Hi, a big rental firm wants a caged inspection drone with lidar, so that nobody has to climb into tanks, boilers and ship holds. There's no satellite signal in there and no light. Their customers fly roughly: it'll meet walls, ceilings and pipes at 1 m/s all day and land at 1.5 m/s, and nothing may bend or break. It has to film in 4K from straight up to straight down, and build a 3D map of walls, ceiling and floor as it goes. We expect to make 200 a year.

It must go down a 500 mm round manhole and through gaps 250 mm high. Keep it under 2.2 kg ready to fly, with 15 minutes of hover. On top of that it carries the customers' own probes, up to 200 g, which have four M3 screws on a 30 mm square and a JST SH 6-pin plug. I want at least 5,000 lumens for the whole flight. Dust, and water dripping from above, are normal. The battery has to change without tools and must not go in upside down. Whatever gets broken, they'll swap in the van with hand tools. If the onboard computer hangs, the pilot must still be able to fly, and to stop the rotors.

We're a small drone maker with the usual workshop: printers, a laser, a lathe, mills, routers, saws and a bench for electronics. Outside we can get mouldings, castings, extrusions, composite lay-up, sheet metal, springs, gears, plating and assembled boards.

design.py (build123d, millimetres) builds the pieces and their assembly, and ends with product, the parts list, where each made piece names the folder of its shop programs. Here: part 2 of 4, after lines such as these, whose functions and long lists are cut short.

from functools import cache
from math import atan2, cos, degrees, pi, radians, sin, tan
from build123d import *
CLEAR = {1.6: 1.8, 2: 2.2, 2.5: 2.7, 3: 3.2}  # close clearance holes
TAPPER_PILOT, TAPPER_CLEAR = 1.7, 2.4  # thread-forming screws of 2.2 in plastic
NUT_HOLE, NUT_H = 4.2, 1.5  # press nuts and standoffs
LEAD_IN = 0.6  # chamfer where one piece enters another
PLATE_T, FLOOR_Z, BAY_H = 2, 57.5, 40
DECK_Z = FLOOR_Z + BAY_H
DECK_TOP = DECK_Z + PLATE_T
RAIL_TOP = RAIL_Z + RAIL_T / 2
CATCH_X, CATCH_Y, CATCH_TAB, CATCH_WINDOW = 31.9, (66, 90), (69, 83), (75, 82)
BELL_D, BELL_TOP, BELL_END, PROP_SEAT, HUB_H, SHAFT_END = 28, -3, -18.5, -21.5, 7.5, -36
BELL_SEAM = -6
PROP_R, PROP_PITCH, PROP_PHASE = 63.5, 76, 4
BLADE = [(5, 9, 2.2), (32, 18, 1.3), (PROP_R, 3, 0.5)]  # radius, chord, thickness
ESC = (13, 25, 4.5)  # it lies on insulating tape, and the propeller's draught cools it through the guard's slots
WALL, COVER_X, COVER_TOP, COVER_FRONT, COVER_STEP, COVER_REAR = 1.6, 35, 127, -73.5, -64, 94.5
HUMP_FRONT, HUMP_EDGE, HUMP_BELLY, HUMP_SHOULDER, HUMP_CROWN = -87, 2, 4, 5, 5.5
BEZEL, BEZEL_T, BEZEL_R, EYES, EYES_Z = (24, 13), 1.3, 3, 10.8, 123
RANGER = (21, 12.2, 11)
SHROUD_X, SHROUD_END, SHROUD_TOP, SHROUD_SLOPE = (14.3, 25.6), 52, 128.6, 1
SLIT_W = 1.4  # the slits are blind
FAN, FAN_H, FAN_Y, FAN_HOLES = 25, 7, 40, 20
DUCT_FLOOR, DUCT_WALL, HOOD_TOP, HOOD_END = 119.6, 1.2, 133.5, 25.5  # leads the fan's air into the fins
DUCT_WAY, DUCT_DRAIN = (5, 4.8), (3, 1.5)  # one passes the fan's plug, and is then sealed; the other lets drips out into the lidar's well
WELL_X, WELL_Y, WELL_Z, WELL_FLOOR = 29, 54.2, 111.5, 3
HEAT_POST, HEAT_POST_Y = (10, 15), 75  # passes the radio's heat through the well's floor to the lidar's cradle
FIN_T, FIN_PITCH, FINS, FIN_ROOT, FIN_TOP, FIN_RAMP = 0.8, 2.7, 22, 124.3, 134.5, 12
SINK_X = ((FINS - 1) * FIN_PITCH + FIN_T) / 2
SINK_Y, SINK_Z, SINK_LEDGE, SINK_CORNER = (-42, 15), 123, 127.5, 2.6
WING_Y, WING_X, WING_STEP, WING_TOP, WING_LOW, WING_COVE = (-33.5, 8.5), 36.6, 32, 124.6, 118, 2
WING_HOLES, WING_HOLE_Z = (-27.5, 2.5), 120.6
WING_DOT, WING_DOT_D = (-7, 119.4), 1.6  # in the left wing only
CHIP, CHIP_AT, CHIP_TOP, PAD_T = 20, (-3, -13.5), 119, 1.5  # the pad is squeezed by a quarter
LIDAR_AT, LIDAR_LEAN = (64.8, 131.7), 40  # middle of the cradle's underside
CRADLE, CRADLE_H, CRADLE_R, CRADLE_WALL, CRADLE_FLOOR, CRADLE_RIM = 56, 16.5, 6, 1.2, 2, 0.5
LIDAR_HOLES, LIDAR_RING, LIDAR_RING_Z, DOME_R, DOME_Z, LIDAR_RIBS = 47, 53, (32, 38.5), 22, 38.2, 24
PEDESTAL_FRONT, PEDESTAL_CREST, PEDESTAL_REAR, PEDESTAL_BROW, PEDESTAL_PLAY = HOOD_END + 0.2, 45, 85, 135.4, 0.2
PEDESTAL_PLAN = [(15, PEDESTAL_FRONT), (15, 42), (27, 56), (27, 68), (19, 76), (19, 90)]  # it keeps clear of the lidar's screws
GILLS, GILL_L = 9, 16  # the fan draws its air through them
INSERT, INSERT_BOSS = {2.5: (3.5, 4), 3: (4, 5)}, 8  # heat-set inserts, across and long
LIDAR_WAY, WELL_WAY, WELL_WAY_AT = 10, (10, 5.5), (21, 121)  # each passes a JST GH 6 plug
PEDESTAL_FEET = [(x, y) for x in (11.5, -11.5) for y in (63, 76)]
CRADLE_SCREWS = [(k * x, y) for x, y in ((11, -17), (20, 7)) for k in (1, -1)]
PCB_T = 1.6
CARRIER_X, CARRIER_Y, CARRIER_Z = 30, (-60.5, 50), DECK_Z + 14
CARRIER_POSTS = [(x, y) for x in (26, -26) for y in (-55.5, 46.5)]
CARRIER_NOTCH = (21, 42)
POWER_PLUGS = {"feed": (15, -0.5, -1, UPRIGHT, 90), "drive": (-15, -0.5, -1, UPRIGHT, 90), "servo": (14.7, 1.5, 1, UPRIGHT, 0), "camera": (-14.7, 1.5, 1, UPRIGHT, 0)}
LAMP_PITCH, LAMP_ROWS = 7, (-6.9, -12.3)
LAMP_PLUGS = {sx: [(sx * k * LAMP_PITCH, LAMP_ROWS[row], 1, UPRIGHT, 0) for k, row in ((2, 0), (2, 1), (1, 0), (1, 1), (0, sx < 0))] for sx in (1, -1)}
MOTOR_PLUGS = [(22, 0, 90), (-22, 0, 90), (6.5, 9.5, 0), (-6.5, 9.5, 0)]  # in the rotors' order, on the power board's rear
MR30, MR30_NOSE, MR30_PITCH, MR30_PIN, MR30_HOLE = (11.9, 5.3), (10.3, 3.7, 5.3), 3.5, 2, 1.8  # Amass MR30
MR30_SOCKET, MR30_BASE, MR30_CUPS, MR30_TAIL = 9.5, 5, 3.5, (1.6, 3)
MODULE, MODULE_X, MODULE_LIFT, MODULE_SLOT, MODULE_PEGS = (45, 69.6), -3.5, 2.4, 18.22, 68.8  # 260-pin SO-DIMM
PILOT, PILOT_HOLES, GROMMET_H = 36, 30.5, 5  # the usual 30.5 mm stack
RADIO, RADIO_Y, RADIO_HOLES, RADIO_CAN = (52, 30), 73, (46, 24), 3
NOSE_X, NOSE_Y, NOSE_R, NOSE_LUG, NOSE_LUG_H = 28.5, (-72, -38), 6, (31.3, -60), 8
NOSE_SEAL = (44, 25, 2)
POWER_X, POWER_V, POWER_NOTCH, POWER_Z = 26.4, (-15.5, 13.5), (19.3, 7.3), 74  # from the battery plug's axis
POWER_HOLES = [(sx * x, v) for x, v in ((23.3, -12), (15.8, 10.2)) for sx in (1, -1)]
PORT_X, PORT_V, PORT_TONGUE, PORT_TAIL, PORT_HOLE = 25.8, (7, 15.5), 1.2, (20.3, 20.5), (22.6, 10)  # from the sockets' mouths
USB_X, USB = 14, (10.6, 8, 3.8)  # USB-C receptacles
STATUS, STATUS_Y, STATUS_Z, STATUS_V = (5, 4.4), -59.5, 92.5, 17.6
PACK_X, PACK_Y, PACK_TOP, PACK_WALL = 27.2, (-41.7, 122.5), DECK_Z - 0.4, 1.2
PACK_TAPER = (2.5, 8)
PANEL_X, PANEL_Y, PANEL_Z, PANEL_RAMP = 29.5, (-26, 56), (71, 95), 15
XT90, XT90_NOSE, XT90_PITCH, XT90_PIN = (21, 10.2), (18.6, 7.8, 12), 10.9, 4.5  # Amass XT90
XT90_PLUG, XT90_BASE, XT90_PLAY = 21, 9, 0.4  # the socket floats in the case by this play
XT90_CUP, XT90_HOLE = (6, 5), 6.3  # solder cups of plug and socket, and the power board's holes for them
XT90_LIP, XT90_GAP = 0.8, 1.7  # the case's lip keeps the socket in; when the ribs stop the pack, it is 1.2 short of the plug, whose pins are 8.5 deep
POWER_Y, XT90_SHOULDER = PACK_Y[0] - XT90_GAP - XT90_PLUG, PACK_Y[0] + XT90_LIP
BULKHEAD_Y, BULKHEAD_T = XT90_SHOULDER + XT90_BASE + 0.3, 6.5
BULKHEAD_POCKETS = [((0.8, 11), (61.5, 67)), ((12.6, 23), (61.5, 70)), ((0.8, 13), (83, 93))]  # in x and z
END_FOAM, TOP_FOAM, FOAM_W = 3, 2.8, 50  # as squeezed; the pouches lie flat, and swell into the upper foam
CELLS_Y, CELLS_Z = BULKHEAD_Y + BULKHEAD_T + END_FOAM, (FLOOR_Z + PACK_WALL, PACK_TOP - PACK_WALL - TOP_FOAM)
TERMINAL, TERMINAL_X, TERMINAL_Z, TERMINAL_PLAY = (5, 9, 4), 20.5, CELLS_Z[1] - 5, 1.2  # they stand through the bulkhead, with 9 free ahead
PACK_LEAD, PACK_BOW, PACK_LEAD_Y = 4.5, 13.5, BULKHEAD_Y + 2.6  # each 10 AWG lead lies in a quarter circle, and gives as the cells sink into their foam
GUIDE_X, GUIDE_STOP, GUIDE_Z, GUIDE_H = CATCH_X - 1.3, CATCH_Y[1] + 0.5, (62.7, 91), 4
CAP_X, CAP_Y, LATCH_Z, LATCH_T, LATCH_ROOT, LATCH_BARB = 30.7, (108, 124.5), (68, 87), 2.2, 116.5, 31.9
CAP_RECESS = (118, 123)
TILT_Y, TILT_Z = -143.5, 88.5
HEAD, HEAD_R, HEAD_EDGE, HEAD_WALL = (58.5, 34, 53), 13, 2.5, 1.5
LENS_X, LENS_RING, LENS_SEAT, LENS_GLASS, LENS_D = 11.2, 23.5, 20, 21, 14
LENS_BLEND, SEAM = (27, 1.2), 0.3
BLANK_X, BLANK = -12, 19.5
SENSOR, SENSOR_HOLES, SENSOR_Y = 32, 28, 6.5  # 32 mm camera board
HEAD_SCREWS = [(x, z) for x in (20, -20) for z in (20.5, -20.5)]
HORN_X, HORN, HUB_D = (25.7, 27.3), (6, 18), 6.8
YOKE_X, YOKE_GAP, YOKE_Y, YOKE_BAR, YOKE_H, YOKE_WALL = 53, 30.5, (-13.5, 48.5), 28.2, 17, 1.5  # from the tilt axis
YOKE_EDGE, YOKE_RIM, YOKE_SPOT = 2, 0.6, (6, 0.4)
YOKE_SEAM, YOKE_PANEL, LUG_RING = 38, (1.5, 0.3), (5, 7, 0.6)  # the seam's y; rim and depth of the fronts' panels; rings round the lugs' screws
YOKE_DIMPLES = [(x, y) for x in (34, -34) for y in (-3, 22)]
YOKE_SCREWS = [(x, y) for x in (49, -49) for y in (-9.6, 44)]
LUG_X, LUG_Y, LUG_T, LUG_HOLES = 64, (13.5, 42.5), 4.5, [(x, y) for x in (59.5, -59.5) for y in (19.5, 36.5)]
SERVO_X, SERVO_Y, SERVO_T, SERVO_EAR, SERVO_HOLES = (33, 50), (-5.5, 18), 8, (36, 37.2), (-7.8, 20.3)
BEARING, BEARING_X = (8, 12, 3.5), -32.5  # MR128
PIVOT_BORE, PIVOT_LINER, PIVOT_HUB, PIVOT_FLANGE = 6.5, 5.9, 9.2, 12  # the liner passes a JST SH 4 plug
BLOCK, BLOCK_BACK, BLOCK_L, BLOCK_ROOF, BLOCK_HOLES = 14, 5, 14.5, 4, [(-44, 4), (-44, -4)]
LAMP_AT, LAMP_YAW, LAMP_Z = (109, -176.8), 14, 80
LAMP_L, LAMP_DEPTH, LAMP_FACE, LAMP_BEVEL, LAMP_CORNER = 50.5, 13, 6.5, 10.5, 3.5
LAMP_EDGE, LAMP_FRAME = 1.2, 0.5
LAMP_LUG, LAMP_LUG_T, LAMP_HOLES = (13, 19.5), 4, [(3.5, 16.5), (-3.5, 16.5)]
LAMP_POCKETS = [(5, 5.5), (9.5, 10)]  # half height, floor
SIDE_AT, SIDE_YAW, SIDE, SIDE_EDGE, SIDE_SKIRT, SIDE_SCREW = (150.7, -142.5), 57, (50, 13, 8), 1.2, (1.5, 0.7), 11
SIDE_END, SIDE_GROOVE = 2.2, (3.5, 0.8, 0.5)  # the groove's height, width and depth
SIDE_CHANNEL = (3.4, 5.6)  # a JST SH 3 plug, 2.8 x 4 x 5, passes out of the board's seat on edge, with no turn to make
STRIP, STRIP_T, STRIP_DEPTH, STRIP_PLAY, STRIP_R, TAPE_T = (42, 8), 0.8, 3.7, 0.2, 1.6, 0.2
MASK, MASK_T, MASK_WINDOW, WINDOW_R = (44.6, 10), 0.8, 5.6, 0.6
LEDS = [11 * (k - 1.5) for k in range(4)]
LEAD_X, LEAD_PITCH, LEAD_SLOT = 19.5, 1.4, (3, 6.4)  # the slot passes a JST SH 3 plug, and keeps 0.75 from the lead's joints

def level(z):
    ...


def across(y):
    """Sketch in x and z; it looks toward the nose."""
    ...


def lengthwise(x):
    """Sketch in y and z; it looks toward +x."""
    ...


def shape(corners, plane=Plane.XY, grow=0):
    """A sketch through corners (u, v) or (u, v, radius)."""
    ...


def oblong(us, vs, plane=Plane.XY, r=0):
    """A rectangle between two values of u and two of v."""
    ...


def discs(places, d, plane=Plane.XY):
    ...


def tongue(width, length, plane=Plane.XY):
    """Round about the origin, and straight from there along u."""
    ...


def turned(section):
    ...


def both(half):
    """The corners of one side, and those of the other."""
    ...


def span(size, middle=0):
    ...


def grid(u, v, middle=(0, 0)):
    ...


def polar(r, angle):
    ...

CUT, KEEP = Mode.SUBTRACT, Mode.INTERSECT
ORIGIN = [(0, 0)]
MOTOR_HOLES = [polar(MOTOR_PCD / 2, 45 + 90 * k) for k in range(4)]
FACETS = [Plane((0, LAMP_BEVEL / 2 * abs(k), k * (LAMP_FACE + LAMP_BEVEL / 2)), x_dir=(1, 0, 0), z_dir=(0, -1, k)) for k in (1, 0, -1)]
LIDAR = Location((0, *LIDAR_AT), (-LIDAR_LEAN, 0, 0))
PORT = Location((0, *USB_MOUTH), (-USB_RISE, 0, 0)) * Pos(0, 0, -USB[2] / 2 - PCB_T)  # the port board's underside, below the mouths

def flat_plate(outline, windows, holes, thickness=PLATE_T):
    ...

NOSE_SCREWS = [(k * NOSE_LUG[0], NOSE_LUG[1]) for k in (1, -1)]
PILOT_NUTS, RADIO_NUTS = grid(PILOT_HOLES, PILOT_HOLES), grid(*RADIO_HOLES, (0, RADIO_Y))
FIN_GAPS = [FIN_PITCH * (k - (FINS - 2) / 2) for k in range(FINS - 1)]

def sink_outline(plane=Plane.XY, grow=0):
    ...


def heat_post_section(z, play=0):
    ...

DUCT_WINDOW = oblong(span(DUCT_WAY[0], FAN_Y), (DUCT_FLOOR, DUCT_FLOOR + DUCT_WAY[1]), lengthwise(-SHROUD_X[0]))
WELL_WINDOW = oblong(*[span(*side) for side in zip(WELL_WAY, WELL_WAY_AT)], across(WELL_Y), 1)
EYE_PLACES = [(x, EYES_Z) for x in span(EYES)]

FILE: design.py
def make_heat_sink():
    """The finned lid. Its wings lap over the cover's walls; a boss reaches down to the computer."""
    wing = [(COVER_X + 0.1, SINK_Z), (COVER_X + 0.1, WING_LOW), (WING_X, WING_LOW), (WING_X, WING_TOP), (WING_STEP, WING_TOP, WING_COVE), (WING_STEP, SINK_LEDGE)]
    with BuildPart() as sink:
        extrude(shape(both(wing), across(SINK_Y[1])), amount=SINK_Y[1] - SINK_Y[0])
        extrude(sink_outline(), amount=FIN_TOP, mode=KEEP)
        fins = [(SINK_Y[0], SINK_Z), (SINK_Y[1], SINK_Z), (SINK_Y[1], FIN_TOP), (SINK_Y[0] + FIN_RAMP, FIN_TOP), (SINK_Y[0], SINK_LEDGE)]
        extrude(shape(fins, Plane.YZ), amount=SINK_X, both=True)
        with BuildSketch(level(FIN_ROOT)):
            with Locations(*[(x, sum(SINK_Y) / 2) for x in FIN_GAPS]):
                Rectangle(FIN_PITCH - FIN_T, SINK_Y[1] - SINK_Y[0])
        extrude(amount=FIN_TOP - FIN_ROOT, mode=CUT)
        extrude(oblong(span(CHIP, CHIP_AT[0]), span(CHIP, CHIP_AT[1]), level(SINK_Z), 2), amount=CHIP_TOP + PAD_T - SINK_Z)
        for k in (1, -1):
            extrude(discs([(y, WING_HOLE_Z) for y in WING_HOLES], TAPPER_CLEAR, lengthwise(k * WING_X)), amount=-k * 2, mode=CUT)
        extrude(discs([WING_DOT], WING_DOT_D, lengthwise(WING_X)), amount=-2, mode=CUT)
    return sink.part


LIDAR_SCREWS, LIDAR_THREAD = grid(LIDAR_HOLES, LIDAR_HOLES), 7
COUNTERSINK = 5.7  # ISO 10642 M2.5
POST_SCREW = (0, (HEAT_POST_Y - LIDAR_AT[0]) / cos(radians(LIDAR_LEAN)))


def make_lidar_cradle():
    with BuildPart() as cradle:
        with BuildSketch():
            RectangleRounded(CRADLE, CRADLE, CRADLE_R)
        extrude(amount=CRADLE_H)
        chamfer(cradle.edges().group_by(Axis.Z)[-1], CRADLE_RIM)
        with BuildSketch(level(CRADLE_FLOOR)):
            RectangleRounded(CRADLE - 2 * CRADLE_WALL, CRADLE - 2 * CRADLE_WALL, CRADLE_R - CRADLE_WALL)
        extrude(amount=CRADLE_H, mode=CUT)
        with Locations(*[(x, y, CRADLE_FLOOR) for x, y in CRADLE_SCREWS + [POST_SCREW]]):
            CounterSinkHole(CLEAR[2.5] / 2, COUNTERSINK / 2, CRADLE_FLOOR, 90)
        extrude(discs(LIDAR_SCREWS, CLEAR[2.5]), amount=CRADLE_FLOOR, mode=CUT)
        extrude(discs(ORIGIN, LIDAR_WAY), amount=CRADLE_FLOOR, mode=CUT)
    return cradle.part


def under_cradle(y):
    """A point of the cradle's underside, in y and z."""
    return y, LIDAR_AT[1] - (y - LIDAR_AT[0]) * tan(radians(LIDAR_LEAN))


def wedge(inset=0):
    """Rises from the hood to the cradle's front edge, and falls with the cradle into the well."""
    front, rear = PEDESTAL_PLAN[0][1], PEDESTAL_PLAN[-1][1]
    side = [(front, DECK_TOP), (rear, DECK_TOP), under_cradle(rear), under_cradle(PEDESTAL_CREST), (front, PEDESTAL_BROW)]
    with BuildPart(mode=Mode.PRIVATE) as part:
        extrude(shape(both(PEDESTAL_PLAN), level(WELL_Z), -inset), amount=CRADLE)
        extrude(shape(side, Plane.YZ, -inset), amount=CRADLE, both=True, mode=KEEP)
    return part.part


def make_lidar_pedestal():
    """A closed wedge that carries the lidar and covers the fan. It is drawn in the cradle's frame."""
    brow, crest = Vector(0, PEDESTAL_FRONT, PEDESTAL_BROW), Vector(0, *under_cradle(PEDESTAL_CREST))
    slope = Plane((brow + crest) / 2, x_dir=(1, 0, 0), z_dir=Vector(1, 0, 0).cross(crest - brow))
    with BuildPart() as pedestal:
        add(wedge())
        with BuildPart(mode=CUT) as hollow:
            add(wedge(WALL))
            extrude(discs(CRADLE_SCREWS, INSERT_BOSS, Plane(LIDAR)), amount=-INSERT[2.5][1] - 1, mode=CUT)
            extrude(discs(PEDESTAL_FEET, INSERT_BOSS, level(WELL_Z)), amount=CRADLE, mode=CUT)
            for x, y in PEDESTAL_FEET[::2]:  # ribs
                extrude(oblong(span(WALL, x), (y, PEDESTAL_REAR), level(WELL_Z)), amount=CRADLE, mode=CUT)
        for y, z in ((SHROUD_END, SHROUD_TOP), (WELL_Y, COVER_TOP)):  # it lies on the shrouds and the roof
            extrude(oblong((PEDESTAL_FRONT, y + PEDESTAL_PLAY), (WELL_Z, z + PEDESTAL_PLAY), Plane.YZ), amount=CRADLE, both=True, mode=CUT)
        split(bisect_by=across(PEDESTAL_REAR), keep=Keep.TOP)  # drips run out at the rear
        with BuildSketch(slope):
            with GridLocations(FIN_PITCH, 0, GILLS, 1):
                Rectangle(SLIT_W, GILL_L)
        extrude(amount=-WALL, mode=CUT)
        extrude(heat_post_section(WELL_Z, 0.3), amount=CRADLE, mode=CUT)
        extrude(discs(PEDESTAL_FEET, INSERT[3][0], level(WELL_Z)), amount=INSERT[3][1] + 1, mode=CUT)
        extrude(discs(CRADLE_SCREWS, INSERT[2.5][0], Plane(LIDAR)), amount=-INSERT[2.5][1] - 1, mode=CUT)
        extrude(discs(ORIGIN, LIDAR_WAY, Plane(LIDAR)), amount=-WALL, mode=CUT)
    return LIDAR.inverse() * pedestal.part


RADIO_TOP = DECK_TOP + NUT_H + PCB_T + RADIO_CAN
HEAT_POST_Z, HEAT_POST_THREAD = RADIO_TOP + PAD_T, 6


def make_heat_post():
    """Hangs under the cradle, and presses a pad on the radio."""
    with BuildPart() as post:
        extrude(heat_post_section(HEAT_POST_Z), amount=CRADLE)
        split(bisect_by=Plane(LIDAR), keep=Keep.BOTTOM)
        extrude(discs([POST_SCREW], 2.5, Plane(LIDAR)), amount=-HEAT_POST_THREAD, mode=CUT)
    return post.part


POWER_SCREWS = [(x, POWER_Z + v) for x, v in POWER_HOLES]
PORT_SCREWS = [(k * PORT_HOLE[0], PORT_HOLE[1]) for k in (1, -1)]


def make_nose_box():
    """Holds the power and port boards; its open rear takes the battery's front end."""
    front, rear = NOSE_Y
    inside, board, wall = NOSE_X - WALL, POWER_Y - PCB_T, front + WALL
    with BuildPart() as nose:
        extrude(shape(both([(NOSE_X, rear), (NOSE_X, front, NOSE_R)]), level(FLOOR_Z)), amount=BAY_H)
        for x, y in NOSE_SCREWS:
            extrude(tongue(5.6, 4, Plane((x, y, FLOOR_Z), x_dir=(-x, 0, 0), z_dir=(0, 0, 1))), amount=NOSE_LUG_H)
        with BuildPart(mode=CUT) as hollow:
            extrude(shape(both([(inside, rear), (inside, wall, NOSE_R - WALL)]), level(FLOOR_Z)), amount=BAY_H)
            for k in (1, -1):  # seats of the port board and of the power board
                with BuildPart(mode=CUT) as ledge:
                    extrude(oblong((k * (POWER_NOTCH[0] + 0.4), k * NOSE_X), (front, POWER_Y), level(POWER_Z + POWER_NOTCH[1] + 0.4)), amount=BAY_H)
                    split(bisect_by=Plane(PORT), keep=Keep.BOTTOM)
                (x, z), (x_up, z_up) = POWER_SCREWS[0], POWER_SCREWS[2]
                extrude(oblong((k * (x - 2.7), k * NOSE_X), (FLOOR_Z, z + 2.7), across(board)), amount=board - front, mode=CUT)
                extrude(oblong((k * (x_up - 2.7), k * (x_up + 4.5)), span(5, z_up), across(board)), amount=board - front, mode=CUT)
            extrude(oblong(span(WALL), span(8, POWER_Z), across(board)), amount=board - front, mode=CUT)  # backs the battery plug
        extrude(shape(both([(inside, rear - LEAD_IN), (inside + LEAD_IN, rear)]), level(FLOOR_Z)), amount=BAY_H, mode=CUT)
        for k in (1, -1):
            extrude(oblong(span(USB[0] + 0.6, k * USB_X), (0, PORT_V[0] + 2), Plane(PORT).offset(-0.2)), amount=10, mode=CUT)
            extrude(oblong((POWER_Y + 10, rear - 3), span(16, POWER_Z), lengthwise(k * NOSE_X), 2), amount=-k * WALL, mode=CUT)  # a motor plug passes
        extrude(oblong(span(STATUS[0] + 0.4, STATUS_Y), (STATUS_Z, DECK_Z), lengthwise(-NOSE_X)), amount=WALL, mode=CUT)
        # Lights, servo and camera plug in from outside, behind the yoke
        extrude(oblong(span(5 * LAMP_PITCH), (FLOOR_Z, POWER_Z + LAMP_ROWS[0] + 2.4), across(front)), amount=-WALL, mode=CUT)
        for x, v, *_ in (POWER_PLUGS["servo"], POWER_PLUGS["camera"]):
            extrude(oblong(span(9, x), span(7, POWER_Z + v), across(front), 1), amount=-WALL, mode=CUT)
        extrude(discs(POWER_SCREWS, TAPPER_PILOT, across(board)), amount=5.4, mode=CUT)
        extrude(discs(NOSE_SCREWS, TAPPER_PILOT, level(FLOOR_Z)), amount=6.5, mode=CUT)
        extrude(discs(PORT_SCREWS, TAPPER_PILOT, Plane(PORT)), amount=-5.8, mode=CUT)
    return nose.part


# ---------------------------------------------------------------- battery

def pack_section(y, inset=0, r=2):
    return oblong(span(2 * (PACK_X - inset)), (FLOOR_Z + inset, PACK_TOP - inset), across(y), r)


def xt90(size, y, play=0, r=0):
    return oblong(span(size[0] + 2 * play), span(size[1] + 2 * play, POWER_Z), across(y), r)


def make_battery_case():
    (front, rear), (taper, tapered) = PACK_Y, PACK_TAPER
    with BuildPart() as case:
        loft([pack_section(front, taper), pack_section(front + tapered)], ruled=True)
        extrude(pack_section(rear), amount=rear - front - tapered)
        guide = [(PACK_X - 1, CATCH_Y[0] - 12), (GUIDE_X, CATCH_Y[0] + 2), (GUIDE_X, GUIDE_STOP), (CATCH_X + 0.6, GUIDE_STOP), (CATCH_X + 0.6, GUIDE_STOP + 4), (PACK_X - 1, CAP_Y[0] - 2)]
        for z in GUIDE_Z:  # ribs that centre the pack between the catches, and stop it before the plug bottoms
            extrude(shape(both(guide), level(z)), amount=GUIDE_H)
        ramp = (PANEL_X - PACK_X) / tan(radians(PANEL_RAMP))
        panel = [(PACK_X, PANEL_Y[0] - ramp), (PANEL_X, PANEL_Y[0]), (PANEL_X, PANEL_Y[1]), (PACK_X, PANEL_Y[1] + ramp)]
        extrude(shape(both(panel), level(PANEL_Z[0])), amount=PANEL_Z[1] - PANEL_Z[0])
        extrude(pack_section(BULKHEAD_Y, PACK_WALL, 0.8), amount=BULKHEAD_Y - rear, mode=CUT)
        inside, bay = PACK_X - PACK_WALL, PANEL_X - PACK_WALL  # the panels are hollow
        core = [(inside, CELLS_Y), (bay, CELLS_Y + ramp / 2), (bay, PANEL_Y[1]), (inside, PANEL_Y[1] + ramp)]
        extrude(shape(both(core), level(PANEL_Z[0] + PACK_WALL)), amount=PANEL_Z[1] - PANEL_Z[0] - 2 * PACK_WALL, mode=CUT)
        with BuildPart(mode=CUT) as hollow:  # a ledge and the socket's collar carry the bulkhead
            extrude(pack_section(BULKHEAD_Y, PACK_WALL + taper, 0.8), amount=BULKHEAD_Y - front - PACK_WALL)
            extrude(xt90(XT90, BULKHEAD_Y, XT90_PLAY + PACK_WALL), amount=BULKHEAD_Y - front, mode=CUT)
        extrude(xt90(XT90, BULKHEAD_Y, XT90_PLAY), amount=BULKHEAD_Y - XT90_SHOULDER, mode=CUT)
        loft([xt90(XT90, BULKHEAD_Y, XT90_PLAY + LEAD_IN), xt90(XT90, BULKHEAD_Y - LEAD_IN, XT90_PLAY)], mode=CUT)
        extrude(xt90(XT90_NOSE, front, XT90_PLAY, 1.5), amount=-XT90_LIP, mode=CUT)
    return case.part


XT90_PINS = [(x, POWER_Z) for x in span(XT90_PITCH)]
BOW_AT = (TERMINAL_X - PACK_BOW, POWER_Z + PACK_BOW)


def terminal_way(k, y):
    """A free corner round one of the cells' terminals."""
    return oblong((k * (TERMINAL_X - TERMINAL[0] / 2 - TERMINAL_PLAY), k * PACK_X), (TERMINAL_Z - TERMINAL_PLAY, PACK_TOP), across(y))


def make_pack_bulkhead():
    """Its flat back takes the cells' blow through their foam, and shields them from the socket's cups; cups and leads lie sunk in its front."""
    face, sunk, way = across(BULKHEAD_Y), PACK_WALL - BULKHEAD_T, PACK_LEAD + 1.5
    with BuildPart() as bulkhead:
        extrude(pack_section(BULKHEAD_Y, PACK_WALL + 0.25, 1), amount=-BULKHEAD_T)
        extrude(discs(XT90_PINS, XT90_CUP[0] + 2, face), amount=sunk, mode=CUT)
        for k in (1, -1):
            with BuildSketch(face):
                with Locations((k * BOW_AT[0], BOW_AT[1])):
                    Circle(PACK_BOW + way / 2)
                    Circle(PACK_BOW - way / 2, mode=CUT)
                add(oblong((k * BOW_AT[0], k * PACK_X), (FLOOR_Z, BOW_AT[1])), mode=KEEP)
            extrude(amount=sunk, mode=CUT)
            extrude(terminal_way(k, BULKHEAD_Y), amount=-BULKHEAD_T, mode=CUT)
            for xs, zs in BULKHEAD_POCKETS:
                extrude(oblong([k * x for x in xs], zs, face, 1), amount=sunk, mode=CUT)
    return bulkhead.part


def make_battery_cap():
    """Closes the case; pinching its two arms, with about 10 N each, frees the barbs."""
    low, high, back = FLOOR_Z - 1.5, PACK_TOP + 1.5, CAP_X - LATCH_T
    hook = CATCH_WINDOW[1] - 0.05
    with BuildPart() as cap:
        extrude(oblong(span(2 * CAP_X), (low, high), across(CAP_Y[0]), 3), amount=CAP_Y[0] - CAP_Y[1])
        chamfer(cap.faces().sort_by(Axis.Y)[-1].edges(), 1)
        extrude(oblong(span(2 * PACK_X + 0.2), (FLOOR_Z - 0.1, PACK_TOP + 0.1), across(PACK_Y[1]), 2.1), amount=20, mode=CUT)
        extrude(oblong(span(2 * CAP_X), (LATCH_Z[0] - 1, LATCH_Z[1] + 1), across(LATCH_ROOT)), amount=20, mode=CUT)
        extrude(oblong(CAP_RECESS, LATCH_Z, lengthwise(-CAP_X), 1), amount=0.8, mode=CUT)
        for k in (1, -1):
            arm = [(back, LATCH_ROOT), (back, hook + 8), (back + 0.6, hook), (back + 1.2, hook - 6), (CAP_X - 0.3, hook - 6), (LATCH_BARB, hook - 1), (LATCH_BARB, hook), (CAP_X, hook),
                   (CAP_X, 96), (CAP_X + 1, 97), (CAP_X + 1, 105), (CAP_X, 106), (CAP_X, LATCH_ROOT)]
            extrude(shape([(k * x, y) for x, y in arm], level(LATCH_Z[0])), amount=LATCH_Z[1] - LATCH_Z[0])
    return cap.part


# ---------------------------------------------------------------- camera (all drawn about the tilt axis)

SENSOR_SCREWS = grid(SENSOR_HOLES, SENSOR_HOLES, (LENS_X, 0))
HEAD_FACE, SENSOR_BACK, HEAD_SEAT = -HEAD[1] / 2, SENSOR_Y + PCB_T, 2


def head_body(wall=0):
    with BuildPart() as body:
        with BuildSketch(Plane.YZ):
            RectangleRounded(HEAD[1] - 2 * wall, HEAD[2] - 2 * wall, HEAD_R - wall)
        extrude(amount=HEAD[0] / 2 - wall, both=True)
        if not wall:
            fillet(body.faces().filter_by(Plane.YZ).edges(), HEAD_EDGE)
    return body.part


@cache
def head_shell():
    """Both halves before they are parted: the horn is keyed in one cheek, the pivot lies in the other."""
    inside = HEAD[0] / 2 - HEAD_WALL
    with BuildPart() as shell:
        add(head_body())
        with BuildPart(mode=CUT) as seam:
            extrude(oblong(span(HEAD[0] + 2), span(HEAD[2] + 2), Plane.XZ), amount=SEAM, both=True)
            extrude(oblong(span(HEAD[0] - 2 * SEAM), span(HEAD[2] - 2 * SEAM), Plane.XZ, HEAD_EDGE - SEAM), amount=SEAM, both=True, mode=CUT)
        with BuildPart(mode=CUT) as hollow:
            add(head_body(HEAD_WALL))
            for k, wide in ((1, HORN[0]), (-1, PIVOT_FLANGE - 2)):
                extrude(oblong(span(wide + 6), span(22), lengthwise(k * inside), 3), amount=k * (HORN_X[0] - 1.3 - inside), mode=CUT)
            extrude(discs(HEAD_SCREWS, 7.2, Plane.XZ), amount=HEAD[1], both=True, mode=CUT)
            extrude(discs(SENSOR_SCREWS, 5, across(SENSOR_BACK)), amount=-HEAD[1], mode=CUT)
            extrude(discs([(LENS_X, 0)], LENS_RING, across(HEAD_FACE)), amount=-3.5, mode=CUT)
            extrude(oblong((LENS_X, inside), span(2), across(HEAD_FACE)), amount=-3.5, mode=CUT)
            extrude(oblong(span(BLANK + 5, BLANK_X), span(BLANK + 3), across(HEAD_FACE)), amount=-HEAD_WALL - 0.7, mode=CUT)
        with BuildSketch(lengthwise(HORN_X[0] - 0.05)):
            SlotOverall(HORN[1] + 0.1, HORN[0] + 0.1, rotation=90)
        extrude(amount=HORN_X[1] - HORN_X[0] + 0.1, mode=CUT)
        extrude(discs(ORIGIN, PIVOT_FLANGE + 0.2, lengthwise(-HORN_X[0] + 0.05)), amount=HORN_X[0] - HORN_X[1] - 0.1, mode=CUT)
        extrude(discs(ORIGIN, HUB_D, Plane.YZ), amount=HEAD[0] / 2, mode=CUT)
        extrude(discs(ORIGIN, PIVOT_HUB, Plane.YZ), amount=-HEAD[0] / 2, mode=CUT)
    return shell.part


def make_head_front():
    with BuildPart() as front:
        add(head_shell())
        split(bisect_by=Plane.XZ, keep=Keep.TOP)
        blend, rim = LENS_BLEND, LENS_RING / 2 + 0.2
        add(Plane((LENS_X, HEAD_FACE, 0), z_dir=(0, -1, 0)) * turned([(rim, -0.5), (blend[0] / 2, -0.5), (blend[0] / 2, 0), (rim + 0.5, blend[1]), (rim, blend[1])]))
        extrude(oblong(span(BLANK, BLANK_X), span(BLANK), across(HEAD_FACE + 0.8), 1.5), amount=3, mode=CUT)
        extrude(discs([(LENS_X, 0)], LENS_SEAT + 0.2, across(HEAD_FACE)), amount=-5, mode=CUT)
        extrude(discs(HEAD_SCREWS, TAPPER_PILOT, Plane.XZ), amount=6.5, mode=CUT)
    return front.part


def make_head_rear():
    with BuildPart() as rear:
        add(head_shell())
        split(bisect_by=Plane.XZ, keep=Keep.BOTTOM)
        extrude(oblong(span(SENSOR + 0.6, LENS_X), span(SENSOR + 0.6), across(SENSOR_BACK)), amount=SENSOR_BACK - SENSOR_Y + 0.3, mode=CUT)
        extrude(discs(HEAD_SCREWS, TAPPER_CLEAR, Plane.XZ), amount=-HEAD[1], mode=CUT)
        extrude(discs(HEAD_SCREWS, 4.8, across(HEAD_SEAT)), amount=-HEAD[1], mode=CUT)
        extrude(discs(SENSOR_SCREWS, TAPPER_PILOT, across(SENSOR_BACK)), amount=-5.6, mode=CUT)
    return rear.part


RING_PROUD, RING_SPIGOT, GLASS_SEAT, LENS_BORE = 2, 3.5, 0.8, LENS_D + 0.5
SEAL_Z, SEAL_W, SEAL_D = -1, 1.3, LENS_D + 1.6  # the O-ring is squeezed by a fifth on the lens barrel


def make_lens_ring():
    """Z points out of the head, from its face."""
    section = [(LENS_BORE / 2, -RING_SPIGOT), (LENS_SEAT / 2 - 0.3, -RING_SPIGOT), (LENS_SEAT / 2, 0.3 - RING_SPIGOT), (LENS_SEAT / 2, 0), (LENS_RING / 2, 0),
               (LENS_RING / 2, RING_PROUD - 0.5), (LENS_RING / 2 - 0.5, RING_PROUD), (LENS_GLASS / 2 + 0.05, RING_PROUD), (LENS_GLASS / 2 + 0.05, GLASS_SEAT),
               (LENS_BORE / 2, GLASS_SEAT)]
    with BuildPart() as ring:
        revolve(shape(section, Plane.XZ), Axis.Z)
        extrude(discs(ORIGIN, SEAL_D, level(SEAL_Z)), amount=SEAL_W / 2, both=True, mode=CUT)
    return ring.part


PIVOT_FIT = BEARING[0] + 0.005  # k5 in the inner ring
PIVOT_SHOULDER = -BEARING_X - HORN_X[0]
PIVOT_L = PIVOT_SHOULDER + BEARING[2]


def make_tilt_pivot():
    """Hollow, for the camera's lead. Z runs from the flange into the bearing."""
    flange = HORN_X[1] - HORN_X[0]
    section = [(PIVOT_BORE / 2, 0), (PIVOT_FLANGE / 2, 0), (PIVOT_FLANGE / 2, flange), (PIVOT_HUB / 2, flange), (PIVOT_HUB / 2, PIVOT_SHOULDER),
               (PIVOT_FIT / 2, PIVOT_SHOULDER), (PIVOT_FIT / 2, PIVOT_L - 0.3), (PIVOT_FIT / 2 - 0.3, PIVOT_L), (PIVOT_BORE / 2, PIVOT_L)]
    with BuildPart() as pivot:
        revolve(shape(section, Plane.XZ), Axis.Z)
    return pivot.part


BLOCK_LIP, BLOCK_SEAT = 10.8, BEARING[1] - 0.01  # N7 for the outer ring


def make_bearing_block():
    with BuildPart() as block:
        extrude(oblong(span(BLOCK), span(BLOCK), lengthwise(BEARING_X)), amount=-BLOCK_BACK)
        extrude(oblong(span(BLOCK), (BLOCK / 2 - BLOCK_ROOF, BLOCK / 2), lengthwise(BEARING_X)), amount=-BLOCK_L)
        extrude(discs(ORIGIN, BLOCK_SEAT, lengthwise(BEARING_X)), amount=-BEARING[2], mode=CUT)
        add(lengthwise(BEARING_X) * turned([(0, 0), (BLOCK_LIP / 2, 0), (BLOCK_LIP / 2, -BLOCK_BACK), (0, -BLOCK_BACK - 0.3 * BLOCK_LIP)]), mode=CUT)
        chamfer(block.faces().sort_by(Axis.X)[-1].edges().filter_by(GeomType.CIRCLE), 0.3)
        extrude(discs(BLOCK_HOLES, 2.5, level(BLOCK / 2)), amount=-BLOCK_ROOF, mode=CUT)
    return block.part


def yoke_outline(inset=0):
    x, gap, front, rear = YOKE_X - inset, YOKE_GAP + inset, YOKE_Y[0] + inset, YOKE_Y[1] - inset
    return both([(gap, YOKE_BAR + inset), (gap, front), (x - 2 + inset / 2, front), (x, front + 2 - inset / 2), (x, rear - 2 + inset / 2), (x - 2 + inset / 2, rear)])


YOKE_LOW, YOKE_FLOOR, LUG_Z = -YOKE_H / 2, YOKE_WALL - YOKE_H / 2, RAIL_TOP - TILT_Z

def make_yoke():
    """The two camera supports and their cross bar; open below."""
    with BuildPart() as yoke:
        extrude(shape(yoke_outline(), level(YOKE_LOW)), amount=YOKE_H)
        chamfer(yoke.faces().filter_by(Plane.XZ).group_by(Axis.Y)[0].edges().filter_by(lambda e: abs(e.center().X) < YOKE_X - 3), YOKE_RIM)
        top, rear = YOKE_H / 2, YOKE_Y[1]
        extrude(shape([(rear - YOKE_EDGE, top), (rear, top), (rear, top - YOKE_EDGE)], Plane.YZ), amount=YOKE_X, both=True, mode=CUT)
        for k in (1, -1):
            extrude(shape([(k * (YOKE_X - YOKE_EDGE), top), (k * YOKE_X, top), (k * YOKE_X, top - YOKE_EDGE)], Plane.XZ), amount=60, both=True, mode=CUT)
            lug = [(k * (YOKE_X - 1), LUG_Y[0]), (k * LUG_X, LUG_Y[0], 2), (k * LUG_X, LUG_Y[1], 2), (k * (YOKE_X - 1), LUG_Y[1])]
            extrude(shape(lug, level(LUG_Z)), amount=LUG_T)
            for y in (LUG_Y[0] + 2, LUG_Y[1] - 2):
                extrude(shape([(k * (YOKE_X - 1), YOKE_LOW + 0.3), (k * (LUG_X - 1), YOKE_LOW + 0.3), (k * (YOKE_X - 1), 1.5)], across(y)), amount=0.6, both=True)
            extrude(oblong((k * (YOKE_X - 1), k * (YOKE_X + 1)), LUG_Y, level(YOKE_LOW - 1)), amount=2.5)
            rim, deep = YOKE_PANEL
            extrude(oblong((k * (YOKE_GAP + rim), k * (YOKE_X - 2 - rim)), span(YOKE_H - 2 * rim), across(YOKE_Y[0])), amount=-deep, mode=CUT)
        extrude(oblong(span(2 * YOKE_X), span(2 * SEAM, YOKE_SEAM), level(top)), amount=-SEAM, mode=CUT)
        with BuildSketch(level(LUG_Z + LUG_T)):
            with Locations(*LUG_HOLES):
                Circle(LUG_RING[1] / 2)
                Circle(LUG_RING[0] / 2, mode=CUT)
        extrude(amount=LUG_RING[2])
        with BuildPart(mode=CUT) as hollow:
            extrude(shape(yoke_outline(YOKE_WALL), level(YOKE_LOW)), amount=YOKE_H - YOKE_WALL)
            extrude(shape(both([(YOKE_X, YOKE_LOW), (YOKE_X, 4), (YOKE_X - 3, 7)]), Plane.XZ), amount=60, both=True, mode=KEEP)
            extrude(shape([(rear - 3, top - YOKE_WALL), (rear, top - YOKE_WALL), (rear, top - YOKE_WALL - 3)], Plane.YZ), amount=YOKE_X, both=True, mode=CUT)
            extrude(discs(YOKE_SCREWS, 5.2, level(YOKE_FLOOR)), amount=YOKE_H, mode=CUT)
        for k, hub in ((1, HUB_D), (-1, PIVOT_HUB)):
            with BuildSketch(Plane.YZ):
                with Locations((0, -5)):
                    SlotCenterToCenter(10, hub + 1, rotation=90)
            extrude(amount=k * (YOKE_GAP + YOKE_WALL), mode=CUT)
        extrude(oblong(span(10), (YOKE_LOW, 2), across(YOKE_Y[1])), amount=YOKE_WALL, mode=CUT)  # camera and servo leads
        extrude(discs(YOKE_SCREWS, TAPPER_PILOT, level(YOKE_FLOOR)), amount=7, mode=CUT)
        extrude(discs(BLOCK_HOLES, CLEAR[3], level(YOKE_H / 2)), amount=-YOKE_WALL, mode=CUT)  # the block is set to the head
        extrude(discs(BLOCK_HOLES, YOKE_SPOT[0], level(YOKE_H / 2)), amount=-YOKE_SPOT[1], mode=CUT)
        extrude(discs(YOKE_DIMPLES, 2.8, level(YOKE_H / 2)), amount=-0.5, mode=CUT)
        extrude(discs(LUG_HOLES, CLEAR[2.5] + 0.2, level(LUG_Z)), amount=LUG_T, mode=CUT)
    return yoke.part


def make_yoke_base():
    """Closes the yoke from below, and carries the servo."""
    with BuildPart() as base:
        extrude(shape(yoke_outline(YOKE_WALL + 0.2), level(YOKE_LOW)), amount=YOKE_WALL)
        for ys in ((SERVO_Y[0] - 5.7, SERVO_Y[0] - 0.2), (SERVO_Y[1] + 0.2, SERVO_Y[1] + 5.7)):
            extrude(oblong((SERVO_EAR[1], SERVO_EAR[1] + 7), ys, level(YOKE_FLOOR)), amount=YOKE_H - 2 * YOKE_WALL - 0.2)
        extrude(discs([(y, 0) for y in SERVO_HOLES], TAPPER_PILOT, lengthwise(SERVO_EAR[1])), amount=7, mode=CUT)
        extrude(discs(YOKE_SCREWS, TAPPER_CLEAR, level(YOKE_LOW)), amount=YOKE_WALL, mode=CUT)
    return base.part


# ---------------------------------------------------------------- lights

def seat(size, play, plane=Plane.XY):
    return oblong(span(size[0] + 2 * play), span(size[1] + 2 * play), plane, STRIP_R + play)


STRIP_THREAD, LAMP_WAY = 4.3, 9
LAMP_H, LAMP_RIB = LAMP_FACE + LAMP_BEVEL, 6.5


def lamp_outline(plane=Plane.XZ):
    x, z = LAMP_L / 2, LAMP_H
    return shape(both([(x - LAMP_CORNER, -z), (x, LAMP_CORNER - z), (x, z - LAMP_CORNER), (x - LAMP_CORNER, z)]), plane)


def lamp_pocket(k, half, plane=Plane.XY):
    return oblong((k * LAMP_RIB, k * (LAMP_L / 2 - 1.7)), span(2 * half), plane, 3)


def lead_slot(plane=Plane.XY):
    with BuildSketch(plane) as slot:
        with Locations((LEAD_X, 0)):
            SlotOverall(LEAD_SLOT[1], LEAD_SLOT[0], rotation=90)
    return slot.sketch


LAMP_LUG_Z = RAIL_TOP - LAMP_Z, RAIL_TOP - LAMP_Z + LAMP_LUG_T


def make_front_light():
    """Three facets, each with a seat for one LED board; Y runs back from the middle facet."""
    section = [(0, -LAMP_FACE), (LAMP_BEVEL, -LAMP_H), (LAMP_DEPTH, -LAMP_H), (LAMP_DEPTH, LAMP_H), (LAMP_BEVEL, LAMP_H), (0, LAMP_FACE)]
    with BuildPart() as lamp:
        extrude(shape(section, Plane.YZ), amount=LAMP_L / 2, both=True)
        extrude(lamp_outline(), amount=-LAMP_DEPTH, mode=KEEP)
        extrude(oblong(span(2 * LAMP_RIB), LAMP_LUG_Z, across(LAMP_DEPTH)), amount=LAMP_LUG[0] - LAMP_LUG[1])
        for half, floor in LAMP_POCKETS:
            for k in (1, -1):
                extrude(lamp_pocket(k, half, across(floor)), amount=floor - LAMP_DEPTH, mode=CUT)
        for facet in FACETS:
            for k in (1, -1):
                bevel = [(k * (LAMP_L / 2 - LAMP_EDGE), 0), (k * LAMP_L / 2, 0), (k * LAMP_L / 2, -LAMP_EDGE)]
                extrude(shape(bevel, Plane(facet.location * Plane.XZ.location)), amount=LAMP_BEVEL, both=True, mode=CUT)
            extrude(seat(MASK, STRIP_PLAY / 2 + LAMP_FRAME, facet), amount=-LAMP_FRAME, taper=45, mode=CUT)
            extrude(seat(MASK, STRIP_PLAY / 2, facet), amount=-MASK_T, mode=CUT)
            extrude(seat(STRIP, STRIP_PLAY, facet), amount=-STRIP_DEPTH, mode=CUT)
            extrude(discs(ORIGIN, 1.6, facet), amount=-STRIP_DEPTH - STRIP_THREAD, mode=CUT)
            extrude(lead_slot(facet), amount=-LAMP_WAY, mode=CUT)
        extrude(discs(LAMP_HOLES, 2, level(LAMP_LUG_Z[0])), amount=LAMP_LUG_T, mode=CUT)
    return lamp.part


SIDE_BORE, SIDE_SEAT = 4.2, 1.3
SIDE_POCKETS, SIDE_POCKET, SIDE_POCKET_R = [(-23.5, -13.5), (-8.5, -2.2), (2.2, 7.8)], (-3.8, 5, 3), 2  # along the light; across it, and their depth


def make_corner_light():
    """One half; two clasp the rail between them. -Y is the outside."""
    length, width, high = SIDE
    with BuildPart() as lamp:
        extrude(oblong(span(length), span(width)), amount=high)
        chamfer(lamp.edges().filter_by(Axis.X).group_by(Axis.Z)[-1], SIDE_EDGE)
        ends = both([(length / 2, 0), (length / 2, high - SIDE_END), (length / 2 - SIDE_END, high)])
        extrude(shape(ends, Plane.XZ), amount=width, both=True, mode=KEEP)
        extrude(oblong(span(length), (-width / 2, SIDE_SKIRT[0] - width / 2)), amount=-SIDE_SKIRT[1])
        z, wide, deep = SIDE_GROOVE
        extrude(oblong(span(length), span(wide, z), across(-width / 2)), amount=-deep, mode=CUT)
        extrude(seat(MASK, STRIP_PLAY / 2, level(high)), amount=-MASK_T, mode=CUT)
        extrude(seat(STRIP, STRIP_PLAY, level(high)), amount=-STRIP_DEPTH, mode=CUT)
        extrude(oblong(span(SIDE_CHANNEL[0], LEAD_X), (-LEAD_SLOT[1] / 2, width), r=LEAD_SLOT[0] / 2), amount=SIDE_CHANNEL[1], mode=CUT)
        for xs in SIDE_POCKETS:
            extrude(oblong(xs, SIDE_POCKET[:2], r=SIDE_POCKET_R), amount=SIDE_POCKET[2], mode=CUT)
        extrude(discs([(SIDE_SCREW, 0)], SIDE_BORE, level(SIDE_SEAT)), amount=high, mode=CUT)
        for x, d in ((SIDE_SCREW, CLEAR[2]), (-SIDE_SCREW, 2), (0, 1.6)):
            extrude(discs([(x, 0)], d), amount=high, mode=CUT)
    return lamp.part


def make_led_mask():
    with BuildPart() as mask:
        with BuildSketch():
            RectangleRounded(*MASK, STRIP_R)
            with Locations(*[(x, 0) for x in LEDS]):
                RectangleRounded(MASK_WINDOW, MASK_WINDOW, WINDOW_R, mode=CUT)
        extrude(amount=MASK_T)
    return mask.part


# ---------------------------------------------------------------- circuit boards

LED_BOARD = oblong(span(STRIP[0]), span(STRIP[1]), r=STRIP_R)
POWER_BOARD = shape(both([(POWER_X, POWER_V[0], 1), (POWER_X, POWER_NOTCH[1], 1), (*POWER_NOTCH, 1), (POWER_NOTCH[0], POWER_V[1], 1)]))
PORT_TONGUES = [(USB_X - USB[0] / 2, PORT_V[0], 1), (USB_X - USB[0] / 2, PORT_TONGUE), (USB_X + USB[0] / 2, PORT_TONGUE), (USB_X + USB[0] / 2, PORT_V[0], 0.8), (PORT_X, PORT_V[0], 3.5)]
PORT_BOARD = shape(PORT_TONGUES + [(PORT_X, PORT_V[1], 1), (-PORT_TAIL[0], PORT_V[1], 1), (-PORT_TAIL[0], PORT_TAIL[1], 1), (-PORT_X, PORT_TAIL[1], 1)] + both(PORT_TONGUES)[5:])
CARRIER_BOARD = shape(both([(CARRIER_X, CARRIER_Y[0], 3), (CARRIER_X, CARRIER_Y[1], 3), (CARRIER_NOTCH[0], CARRIER_Y[1], 1), (*CARRIER_NOTCH, 1)]))
MOTOR_PINS = [[(x + u, v + w) for u, w in (polar(k * MR30_PITCH, turn) for k in (-1, 0, 1))] for x, v, turn in MOTOR_PLUGS]


def make_led_board():
    return flat_plate(LED_BOARD, [], {CLEAR[1.6]: ORIGIN}, STRIP_T)


def make_power_board():
    return flat_plate(POWER_BOARD, [], {TAPPER_CLEAR: POWER_HOLES, XT90_HOLE: [(x, 0) for x in span(XT90_PITCH)], MR30_HOLE: sum(MOTOR_PINS, [])}, PCB_T)


def make_port_board():
    return flat_plate(PORT_BOARD, [], {TAPPER_CLEAR: PORT_SCREWS}, PCB_T)


def make_carrier_board():
    return flat_plate(CARRIER_BOARD, [], {CLEAR[2.5]: CARRIER_POSTS, **{d: [(MODULE_SLOT, y)] for d, y in zip((1.6, 1.1), span(MODULE_PEGS, CHIP_AT[1]))}}, PCB_T)


# ---------------------------------------------------------------- bought units

def make_motor_stator():
    """Base, bearing tube and twelve wound teeth; it hangs from its base at z = 0."""
    with BuildPart() as stator:
        revolve(shape([(3.6, 0), (11.5, 0), (13, -1.2), (13, -2.7), (10.8, -2.7), (10.8, -4.4), (5.5, -4.4), (5.5, -15.5), (2.03, -15.5), (2.03, -2), (3.6, -2)], Plane.XZ), Axis.Z)
        with BuildSketch(level(-5.5)):
            with PolarLocations(8, 12):
                Rectangle(5.6, 2.6)
            with PolarLocations(10.8, 12):
                Rectangle(0.8, 4.6)
        extrude(amount=-9.5)
        extrude(discs(MOTOR_HOLES, 3), amount=-4.4, mode=CUT)
    return stator.part


def make_motor_rotor():
    """Bell with fourteen magnets, shaft and M5 stub."""
    r = BELL_D / 2
    with BuildPart() as rotor:
        revolve(shape([(0, -0.6), (3, -0.6), (3, -1.9), (2, -1.9), (2, -15.6), (4.5, -15.6), (4.5, -17), (r - 1, -16.5), (r - 1, BELL_TOP), (r, BELL_TOP),
                       (r, BELL_SEAM + 0.3), (r - 0.3, BELL_SEAM), (r, BELL_SEAM - 0.3), (r, BELL_END + 0.8), (r - 1.2, BELL_END), (7, PROP_SEAT + 1), (7, PROP_SEAT), (2.5, PROP_SEAT), (2.5, SHAFT_END), (0, SHAFT_END)], Plane.XZ), Axis.Z)
        with BuildSketch(level(-5.5)):
            with PolarLocations(r - 1.6, 14):
                Rectangle(1.4, 4.4)
        extrude(amount=-9.5)
        with BuildSketch(level(-15.8)):
            with PolarLocations(9.8, 6):
                Circle(2.4)
        extrude(amount=-6, mode=CUT)
    return rotor.part


@cache
def make_right_turning_propeller():
    """Three blades of constant pitch; it lifts when it turns clockwise, seen from above."""
    with BuildPart() as blade:
        for r, chord, thick in BLADE:
            twist = min(degrees(atan2(PROP_PITCH, 2 * pi * r)), 32)
            with BuildSketch(Plane((r, r * r / 1800, -HUB_H / 2), x_dir=(0, 1, 0), z_dir=(1, 0, 0))):
                Ellipse(chord / 2, thick / 2, rotation=-twist)
        loft()
    with BuildPart() as prop:
        extrude(discs(ORIGIN, 13.5), amount=-HUB_H)
        with PolarLocations(0, 3):
            add(blade.part)
        extrude(discs(ORIGIN, 5.1), amount=-HUB_H, mode=CUT)
    return prop.part


def make_left_turning_propeller():
    return mirror(make_right_turning_propeller(), Plane.XZ)


def make_speed_controller():
    with BuildPart() as esc:
        extrude(oblong(span(ESC[0]), span(ESC[1]), r=1), amount=2.6)
        with BuildSketch(level(2.6)):
            with GridLocations(5.6, 6.5, 2, 3):
                Rectangle(4.6, 5.4)
        extrude(amount=ESC[2] - 2.6)
    return esc.part


def make_controller_tape():
    with BuildPart() as tape:
        extrude(oblong(span(ESC[0] + 2), span(ESC[1] + 2)), amount=TAPE_T)
    return tape.part


def make_flight_controller():
    with BuildPart() as pilot:
        with BuildSketch():
            RectangleRounded(PILOT + 2, PILOT + 2, 3.5)
            with Locations(*PILOT_NUTS):
                Circle(2, mode=CUT)
        extrude(amount=PCB_T)
        extrude(oblong(span(12), span(12), level(PCB_T)), amount=1.4)
        for y in (-15, 15):
            extrude(oblong(span(16), span(5, y), level(PCB_T)), amount=3)
    return pilot.part


GROMMET_LIP = (GROMMET_H - PCB_T) / 2


def make_grommet():
    return turned([(1.55, 0), (3, 0), (3, GROMMET_LIP), (2, GROMMET_LIP), (2, GROMMET_H - GROMMET_LIP), (3, GROMMET_H - GROMMET_LIP), (3, GROMMET_H), (1.55, GROMMET_H)])


def make_radio():
    with BuildPart() as radio:
        with BuildSketch():
            RectangleRounded(*RADIO, 2)
            with Locations(*grid(*RADIO_HOLES)):
                Circle(CLEAR[2.5] / 2, mode=CUT)
        extrude(amount=PCB_T)
        extrude(oblong(span(RADIO[0] - 13), span(RADIO[1] - 4), level(PCB_T), 1), amount=RADIO_CAN)
    return radio.part


def make_computer():
    """The module in its socket, on the carrier's top at z = 0."""
    edge, top = MODULE_X + MODULE[0] / 2, CHIP_TOP - CARRIER_Z - PCB_T
    with BuildPart() as computer:
        extrude(oblong((edge - 4, edge + 2.5), span(MODULE[1] + 5, CHIP_AT[1])), amount=5.2)
        extrude(oblong(span(MODULE[0], MODULE_X), span(MODULE[1], CHIP_AT[1]), level(MODULE_LIFT), 1), amount=1.2)
        extrude(discs([(edge - MODULE[0] + 3, y) for y in span(MODULE[1] - 6, CHIP_AT[1])], 4.5), amount=MODULE_LIFT)
        extrude(oblong(span(CHIP, CHIP_AT[0]), span(CHIP, CHIP_AT[1]), level(MODULE_LIFT)), amount=top - MODULE_LIFT)
        for y in span(42, CHIP_AT[1]):
            extrude(oblong(span(15, CHIP_AT[0]), span(12, y), level(MODULE_LIFT)), amount=2.2)
    return computer.part


def make_thermal_pad():
    with BuildPart() as pad:
        extrude(oblong(span(CHIP), span(CHIP), r=2), amount=PAD_T)
    return pad.part


def make_fan():
    with BuildPart() as fan:
        with BuildSketch():
            RectangleRounded(FAN, FAN, 2)
            Circle(FAN / 2 - 1.5, mode=CUT)
            with Locations(*grid(FAN_HOLES, FAN_HOLES)):
                Circle(TAPPER_CLEAR / 2, mode=CUT)
        extrude(amount=FAN_H)
        extrude(discs(grid(FAN_HOLES, FAN_HOLES), 4.6, level(FAN_H - 3)), amount=3, mode=CUT)
        extrude(discs(ORIGIN, 12), amount=FAN_H - 0.5)
        extrude(oblong(span(FAN - 1), span(2)), amount=1)
        with BuildSketch(level(2)):
            with PolarLocations(7.8, 7):
                Rectangle(5.4, 0.7, rotation=25)
        extrude(amount=4)
    return fan.part


def make_range_finder():
    with BuildPart() as ranger:
        extrude(oblong(span(RANGER[0]), span(RANGER[2], EYES_Z), across(HUMP_FRONT + BEZEL_T), 1), amount=-RANGER[1])
        for x, z in EYE_PLACES:
            with Locations((x, HUMP_FRONT + BEZEL_T + 3, z)):
                Sphere(4.6)
    return ranger.part


def make_lidar_body():
    inside = CRADLE - 2 * CRADLE_WALL - 0.3
    with BuildPart() as body:
        with BuildSketch(level(CRADLE_FLOOR)):
            RectangleRounded(inside, inside, CRADLE_R - CRADLE_WALL)
        extrude(amount=CRADLE_H - CRADLE_FLOOR - 0.5)
        extrude(discs(ORIGIN, LIDAR_RING - 7, level(CRADLE_FLOOR)), amount=LIDAR_RING_Z[0] - CRADLE_FLOOR)
        with BuildSketch(level(CRADLE_H - 0.5)):
            with PolarLocations(LIDAR_RING / 2 - 2.3, LIDAR_RIBS):
                Rectangle(4, 1)
        extrude(amount=LIDAR_RING_Z[0] - CRADLE_H + 0.5)
        extrude(discs(ORIGIN, LIDAR_RING - 5, level((CRADLE_H + LIDAR_RING_Z[0]) / 2)), amount=1)
        extrude(discs(LIDAR_SCREWS, 2.5, level(CRADLE_FLOOR)), amount=LIDAR_THREAD, mode=CUT)
        extrude(discs(ORIGIN, 8.1, level(LIDAR_RING_Z[0])), amount=-8, mode=CUT)
    return body.part


def make_lidar_ring():
    low, high = LIDAR_RING_Z
    return turned([(DOME_R - 2, low), (LIDAR_RING / 2, low), (LIDAR_RING / 2, high - 1, 1), (DOME_R + 1, high), (DOME_R - 2, high)])


def make_lidar_dome():
    with BuildPart() as dome:
        with Locations((0, 0, DOME_Z)):
            Sphere(DOME_R)
            Sphere(DOME_R - 1.5, mode=CUT)
        split(bisect_by=level(LIDAR_RING_Z[1]))
    return dome.part


def make_lidar_scanner():
    low = LIDAR_RING_Z[0]
    with BuildPart() as scanner:
        revolve(shape([(0, low - 8), (4, low - 8), (4, low + 0.1), (15, low + 0.1), (15, low + 6), (0, low + 6)], Plane.XZ), Axis.Z)
        extrude(shape([(-10, low + 6), (10, low + 6), (0, low + 20)], Plane.XZ), amount=8, both=True)
    return scanner.part


def make_camera():
    with BuildPart() as camera:
        with BuildSketch(across(SENSOR_BACK)):
            with Locations((LENS_X, 0)):
                RectangleRounded(SENSOR, SENSOR, 1.5)
            with Locations(*SENSOR_SCREWS):
                Circle(TAPPER_CLEAR / 2, mode=CUT)
        extrude(amount=PCB_T)
        extrude(oblong(span(20, LENS_X), span(20), across(SENSOR_BACK)), amount=-2.5)
        extrude(oblong(span(16, LENS_X), span(16), across(SENSOR_Y), 1), amount=6)
        extrude(discs([(LENS_X, 0)], 12, across(SENSOR_Y)), amount=16)
        extrude(discs([(LENS_X, 0)], LENS_D, across(HEAD_FACE - GLASS_SEAT)), amount=-9)
    return camera.part


def make_lens_glass():
    with BuildPart() as glass:
        with BuildSketch(Plane.XZ):
            with BuildLine():
                Line((0, 4.6), (0, 3.3))
                TangentArc((0, 3.3), (9.5, GLASS_SEAT), tangent=(1, 0))
                Polyline((9.5, GLASS_SEAT), (LENS_GLASS / 2, GLASS_SEAT), (LENS_GLASS / 2, RING_PROUD))
                TangentArc((0, 4.6), (LENS_GLASS / 2, RING_PROUD), tangent=(1, 0))
            make_face()
        revolve(axis=Axis.Z)
    return glass.part


def make_servo_case():
    with BuildPart() as servo:
        extrude(oblong(SERVO_Y, span(SERVO_T), lengthwise(SERVO_X[0]), 1), amount=SERVO_X[1] - SERVO_X[0])
        extrude(oblong((SERVO_HOLES[0] - 2.4, SERVO_HOLES[1] + 2.4), span(SERVO_T), lengthwise(SERVO_EAR[0]), 1), amount=SERVO_EAR[1] - SERVO_EAR[0])
        extrude(discs([(y, 0) for y in SERVO_HOLES], TAPPER_CLEAR, Plane.YZ), amount=SERVO_X[1], mode=CUT)
        extrude(discs(ORIGIN, 4.06, lengthwise(SERVO_X[0])), amount=6, mode=CUT)
    return servo.part


def make_servo_horn():
    with BuildPart() as horn:
        with BuildSketch(lengthwise(HORN_X[0])):
            SlotOverall(HORN[1], HORN[0], rotation=90)
        extrude(amount=HORN_X[1] - HORN_X[0])
        extrude(discs(ORIGIN, HUB_D, lengthwise(HORN_X[1])), amount=SERVO_X[0] - HORN_X[1] - 0.1)
        extrude(discs(ORIGIN, 4, lengthwise(HORN_X[1])), amount=SERVO_X[0] - HORN_X[1] + 5.9)
    return horn.part


CELLS_X = span(2 * (PACK_X - PACK_WALL) - 0.4)


def make_cell_pack():
    wide, reach, high = TERMINAL
    with BuildPart() as cells:
        extrude(oblong(CELLS_X, CELLS_Z, across(CELLS_Y), 1.5), amount=CELLS_Y - PACK_Y[1])
        for k in (1, -1):
            extrude(oblong(span(wide, k * TERMINAL_X), (TERMINAL_Z, TERMINAL_Z + high), across(CELLS_Y)), amount=reach)
    return cells.part


def make_end_foam():
    """Covers all the cells' end but the terminals' corners."""
    with BuildPart() as foam:
        extrude(oblong(span(FOAM_W), (CELLS_Z[0] + 1, CELLS_Z[1] - 1), across(CELLS_Y)), amount=END_FOAM)
        for k in (1, -1):
            extrude(terminal_way(k, CELLS_Y), amount=END_FOAM, mode=CUT)
    return foam.part


def make_top_foam():
    with BuildPart() as foam:
        extrude(oblong(span(FOAM_W), (CELLS_Y + 2, PACK_Y[1] - 2), level(CELLS_Z[1])), amount=TOP_FOAM)
    return foam.part


def make_battery_socket():
    """XT90, female: nose, base and solder cups."""
    with BuildPart() as socket:
        extrude(xt90(XT90_NOSE, XT90_SHOULDER, r=1.5), amount=XT90_NOSE[2])
        chamfer(socket.faces().sort_by(Axis.Y)[0].edges(), LEAD_IN)
        extrude(xt90(XT90, XT90_SHOULDER, r=0.5), amount=-XT90_BASE)
        extrude(discs(XT90_PINS, XT90_CUP[0], across(XT90_SHOULDER)), amount=-XT90_BASE - XT90_CUP[1])
        extrude(discs(XT90_PINS, XT90_PIN + 0.05, across(XT90_SHOULDER)), amount=XT90_NOSE[2], mode=CUT)
    return socket.part


def make_battery_plug():
    """XT90, male; its cups stand through the power board."""
    mouth = POWER_Y + XT90_PLUG
    with BuildPart() as plug:
        extrude(xt90(XT90, POWER_Y, r=0.5), amount=-XT90_PLUG)
        extrude(xt90(XT90_NOSE, mouth, 0.1, 1.6), amount=XT90_NOSE[2] + 0.2, mode=CUT)
        chamfer(plug.faces().sort_by(Axis.Y)[-1].inner_wires()[0].edges(), LEAD_IN)
        extrude(discs(XT90_PINS, XT90_PIN, across(POWER_Y)), amount=1.5 - XT90_PLUG)
        extrude(discs(XT90_PINS, XT90_CUP[0], across(POWER_Y)), amount=XT90_CUP[1])
    return plug.part


MR30_PINS = [(k * MR30_PITCH, 0) for k in (-1, 0, 1)]


def make_motor_socket():
    """MR30, male, on the power board at z = 0."""
    with BuildPart() as socket:
        extrude(oblong(span(MR30[0]), span(MR30[1]), r=1), amount=MR30_SOCKET)
        extrude(oblong(span(MR30_NOSE[0] + 0.1), span(MR30_NOSE[1] + 0.1), level(MR30_SOCKET), 0.6), amount=-MR30_NOSE[2] - 0.2, mode=CUT)
        extrude(discs(MR30_PINS, MR30_PIN), amount=MR30_SOCKET - 0.8)
        extrude(discs(MR30_PINS, MR30_TAIL[0]), amount=-MR30_TAIL[1])
    return socket.part


def make_motor_plug():
    """MR30, female, on a controller's leads; its shoulder is at z = 0."""
    with BuildPart() as plug:
        extrude(oblong(span(MR30[0]), span(MR30[1]), r=1), amount=MR30_BASE)
        extrude(discs(MR30_PINS, 2.6), amount=MR30_BASE + MR30_CUPS)
        extrude(oblong(span(MR30_NOSE[0]), span(MR30_NOSE[1]), r=0.6), amount=-MR30_NOSE[2])
        extrude(discs(MR30_PINS, MR30_PIN - 0.02), amount=-MR30_NOSE[2], mode=CUT)
    return plug.part


def make_radio_pad():
    with BuildPart() as pad:
        extrude(heat_post_section(RADIO_TOP), amount=PAD_T)
    return pad.part


def make_led_tape():
    with BuildPart() as tape:
        extrude(oblong((-STRIP[0] / 2 + 0.5, LEAD_X - LEAD_SLOT[0] / 2), span(STRIP[1]), r=1), amount=TAPE_T)
        extrude(discs(ORIGIN, CLEAR[1.6]), amount=TAPE_T, mode=CUT)
    return tape.part


SEAL_HOLE, FAN_LEAD_Z = 1.2, DUCT_FLOOR + DUCT_WAY[1] / 2


def make_duct_seal():
    """Fills the way round the fan's lead."""
    with BuildPart() as seal:
        extrude(DUCT_WINDOW, amount=DUCT_WALL)
        extrude(discs([(FAN_Y, FAN_LEAD_Z)], SEAL_HOLE, Plane.YZ), amount=-COVER_X, mode=CUT)
    return seal.part


def make_well_seal():
    """Fills the way round the lidar's lead."""
    with BuildPart() as seal:
        extrude(WELL_WINDOW, amount=WALL)
        extrude(discs([WELL_WAY_AT], SEAL_HOLE, across(WELL_Y)), amount=WALL, mode=CUT)
    return seal.part


def make_nose_seal():
    """Shuts the nose's three front windows once all is plugged in. A knife slit leads from its lower edge to each lead's hole."""
    wide, high, thick = NOSE_SEAL
    plugs = LAMP_PLUGS[1] + LAMP_PLUGS[-1] + [POWER_PLUGS["servo"], POWER_PLUGS["camera"]]
    with BuildPart() as seal:
        extrude(oblong(span(wide), (FLOOR_Z, FLOOR_Z + high), across(NOSE_Y[0])), amount=thick)
        extrude(discs([(x, POWER_Z + v) for x, v, *_ in plugs], SEAL_HOLE, across(NOSE_Y[0])), amount=thick, mode=CUT)
    return seal.part
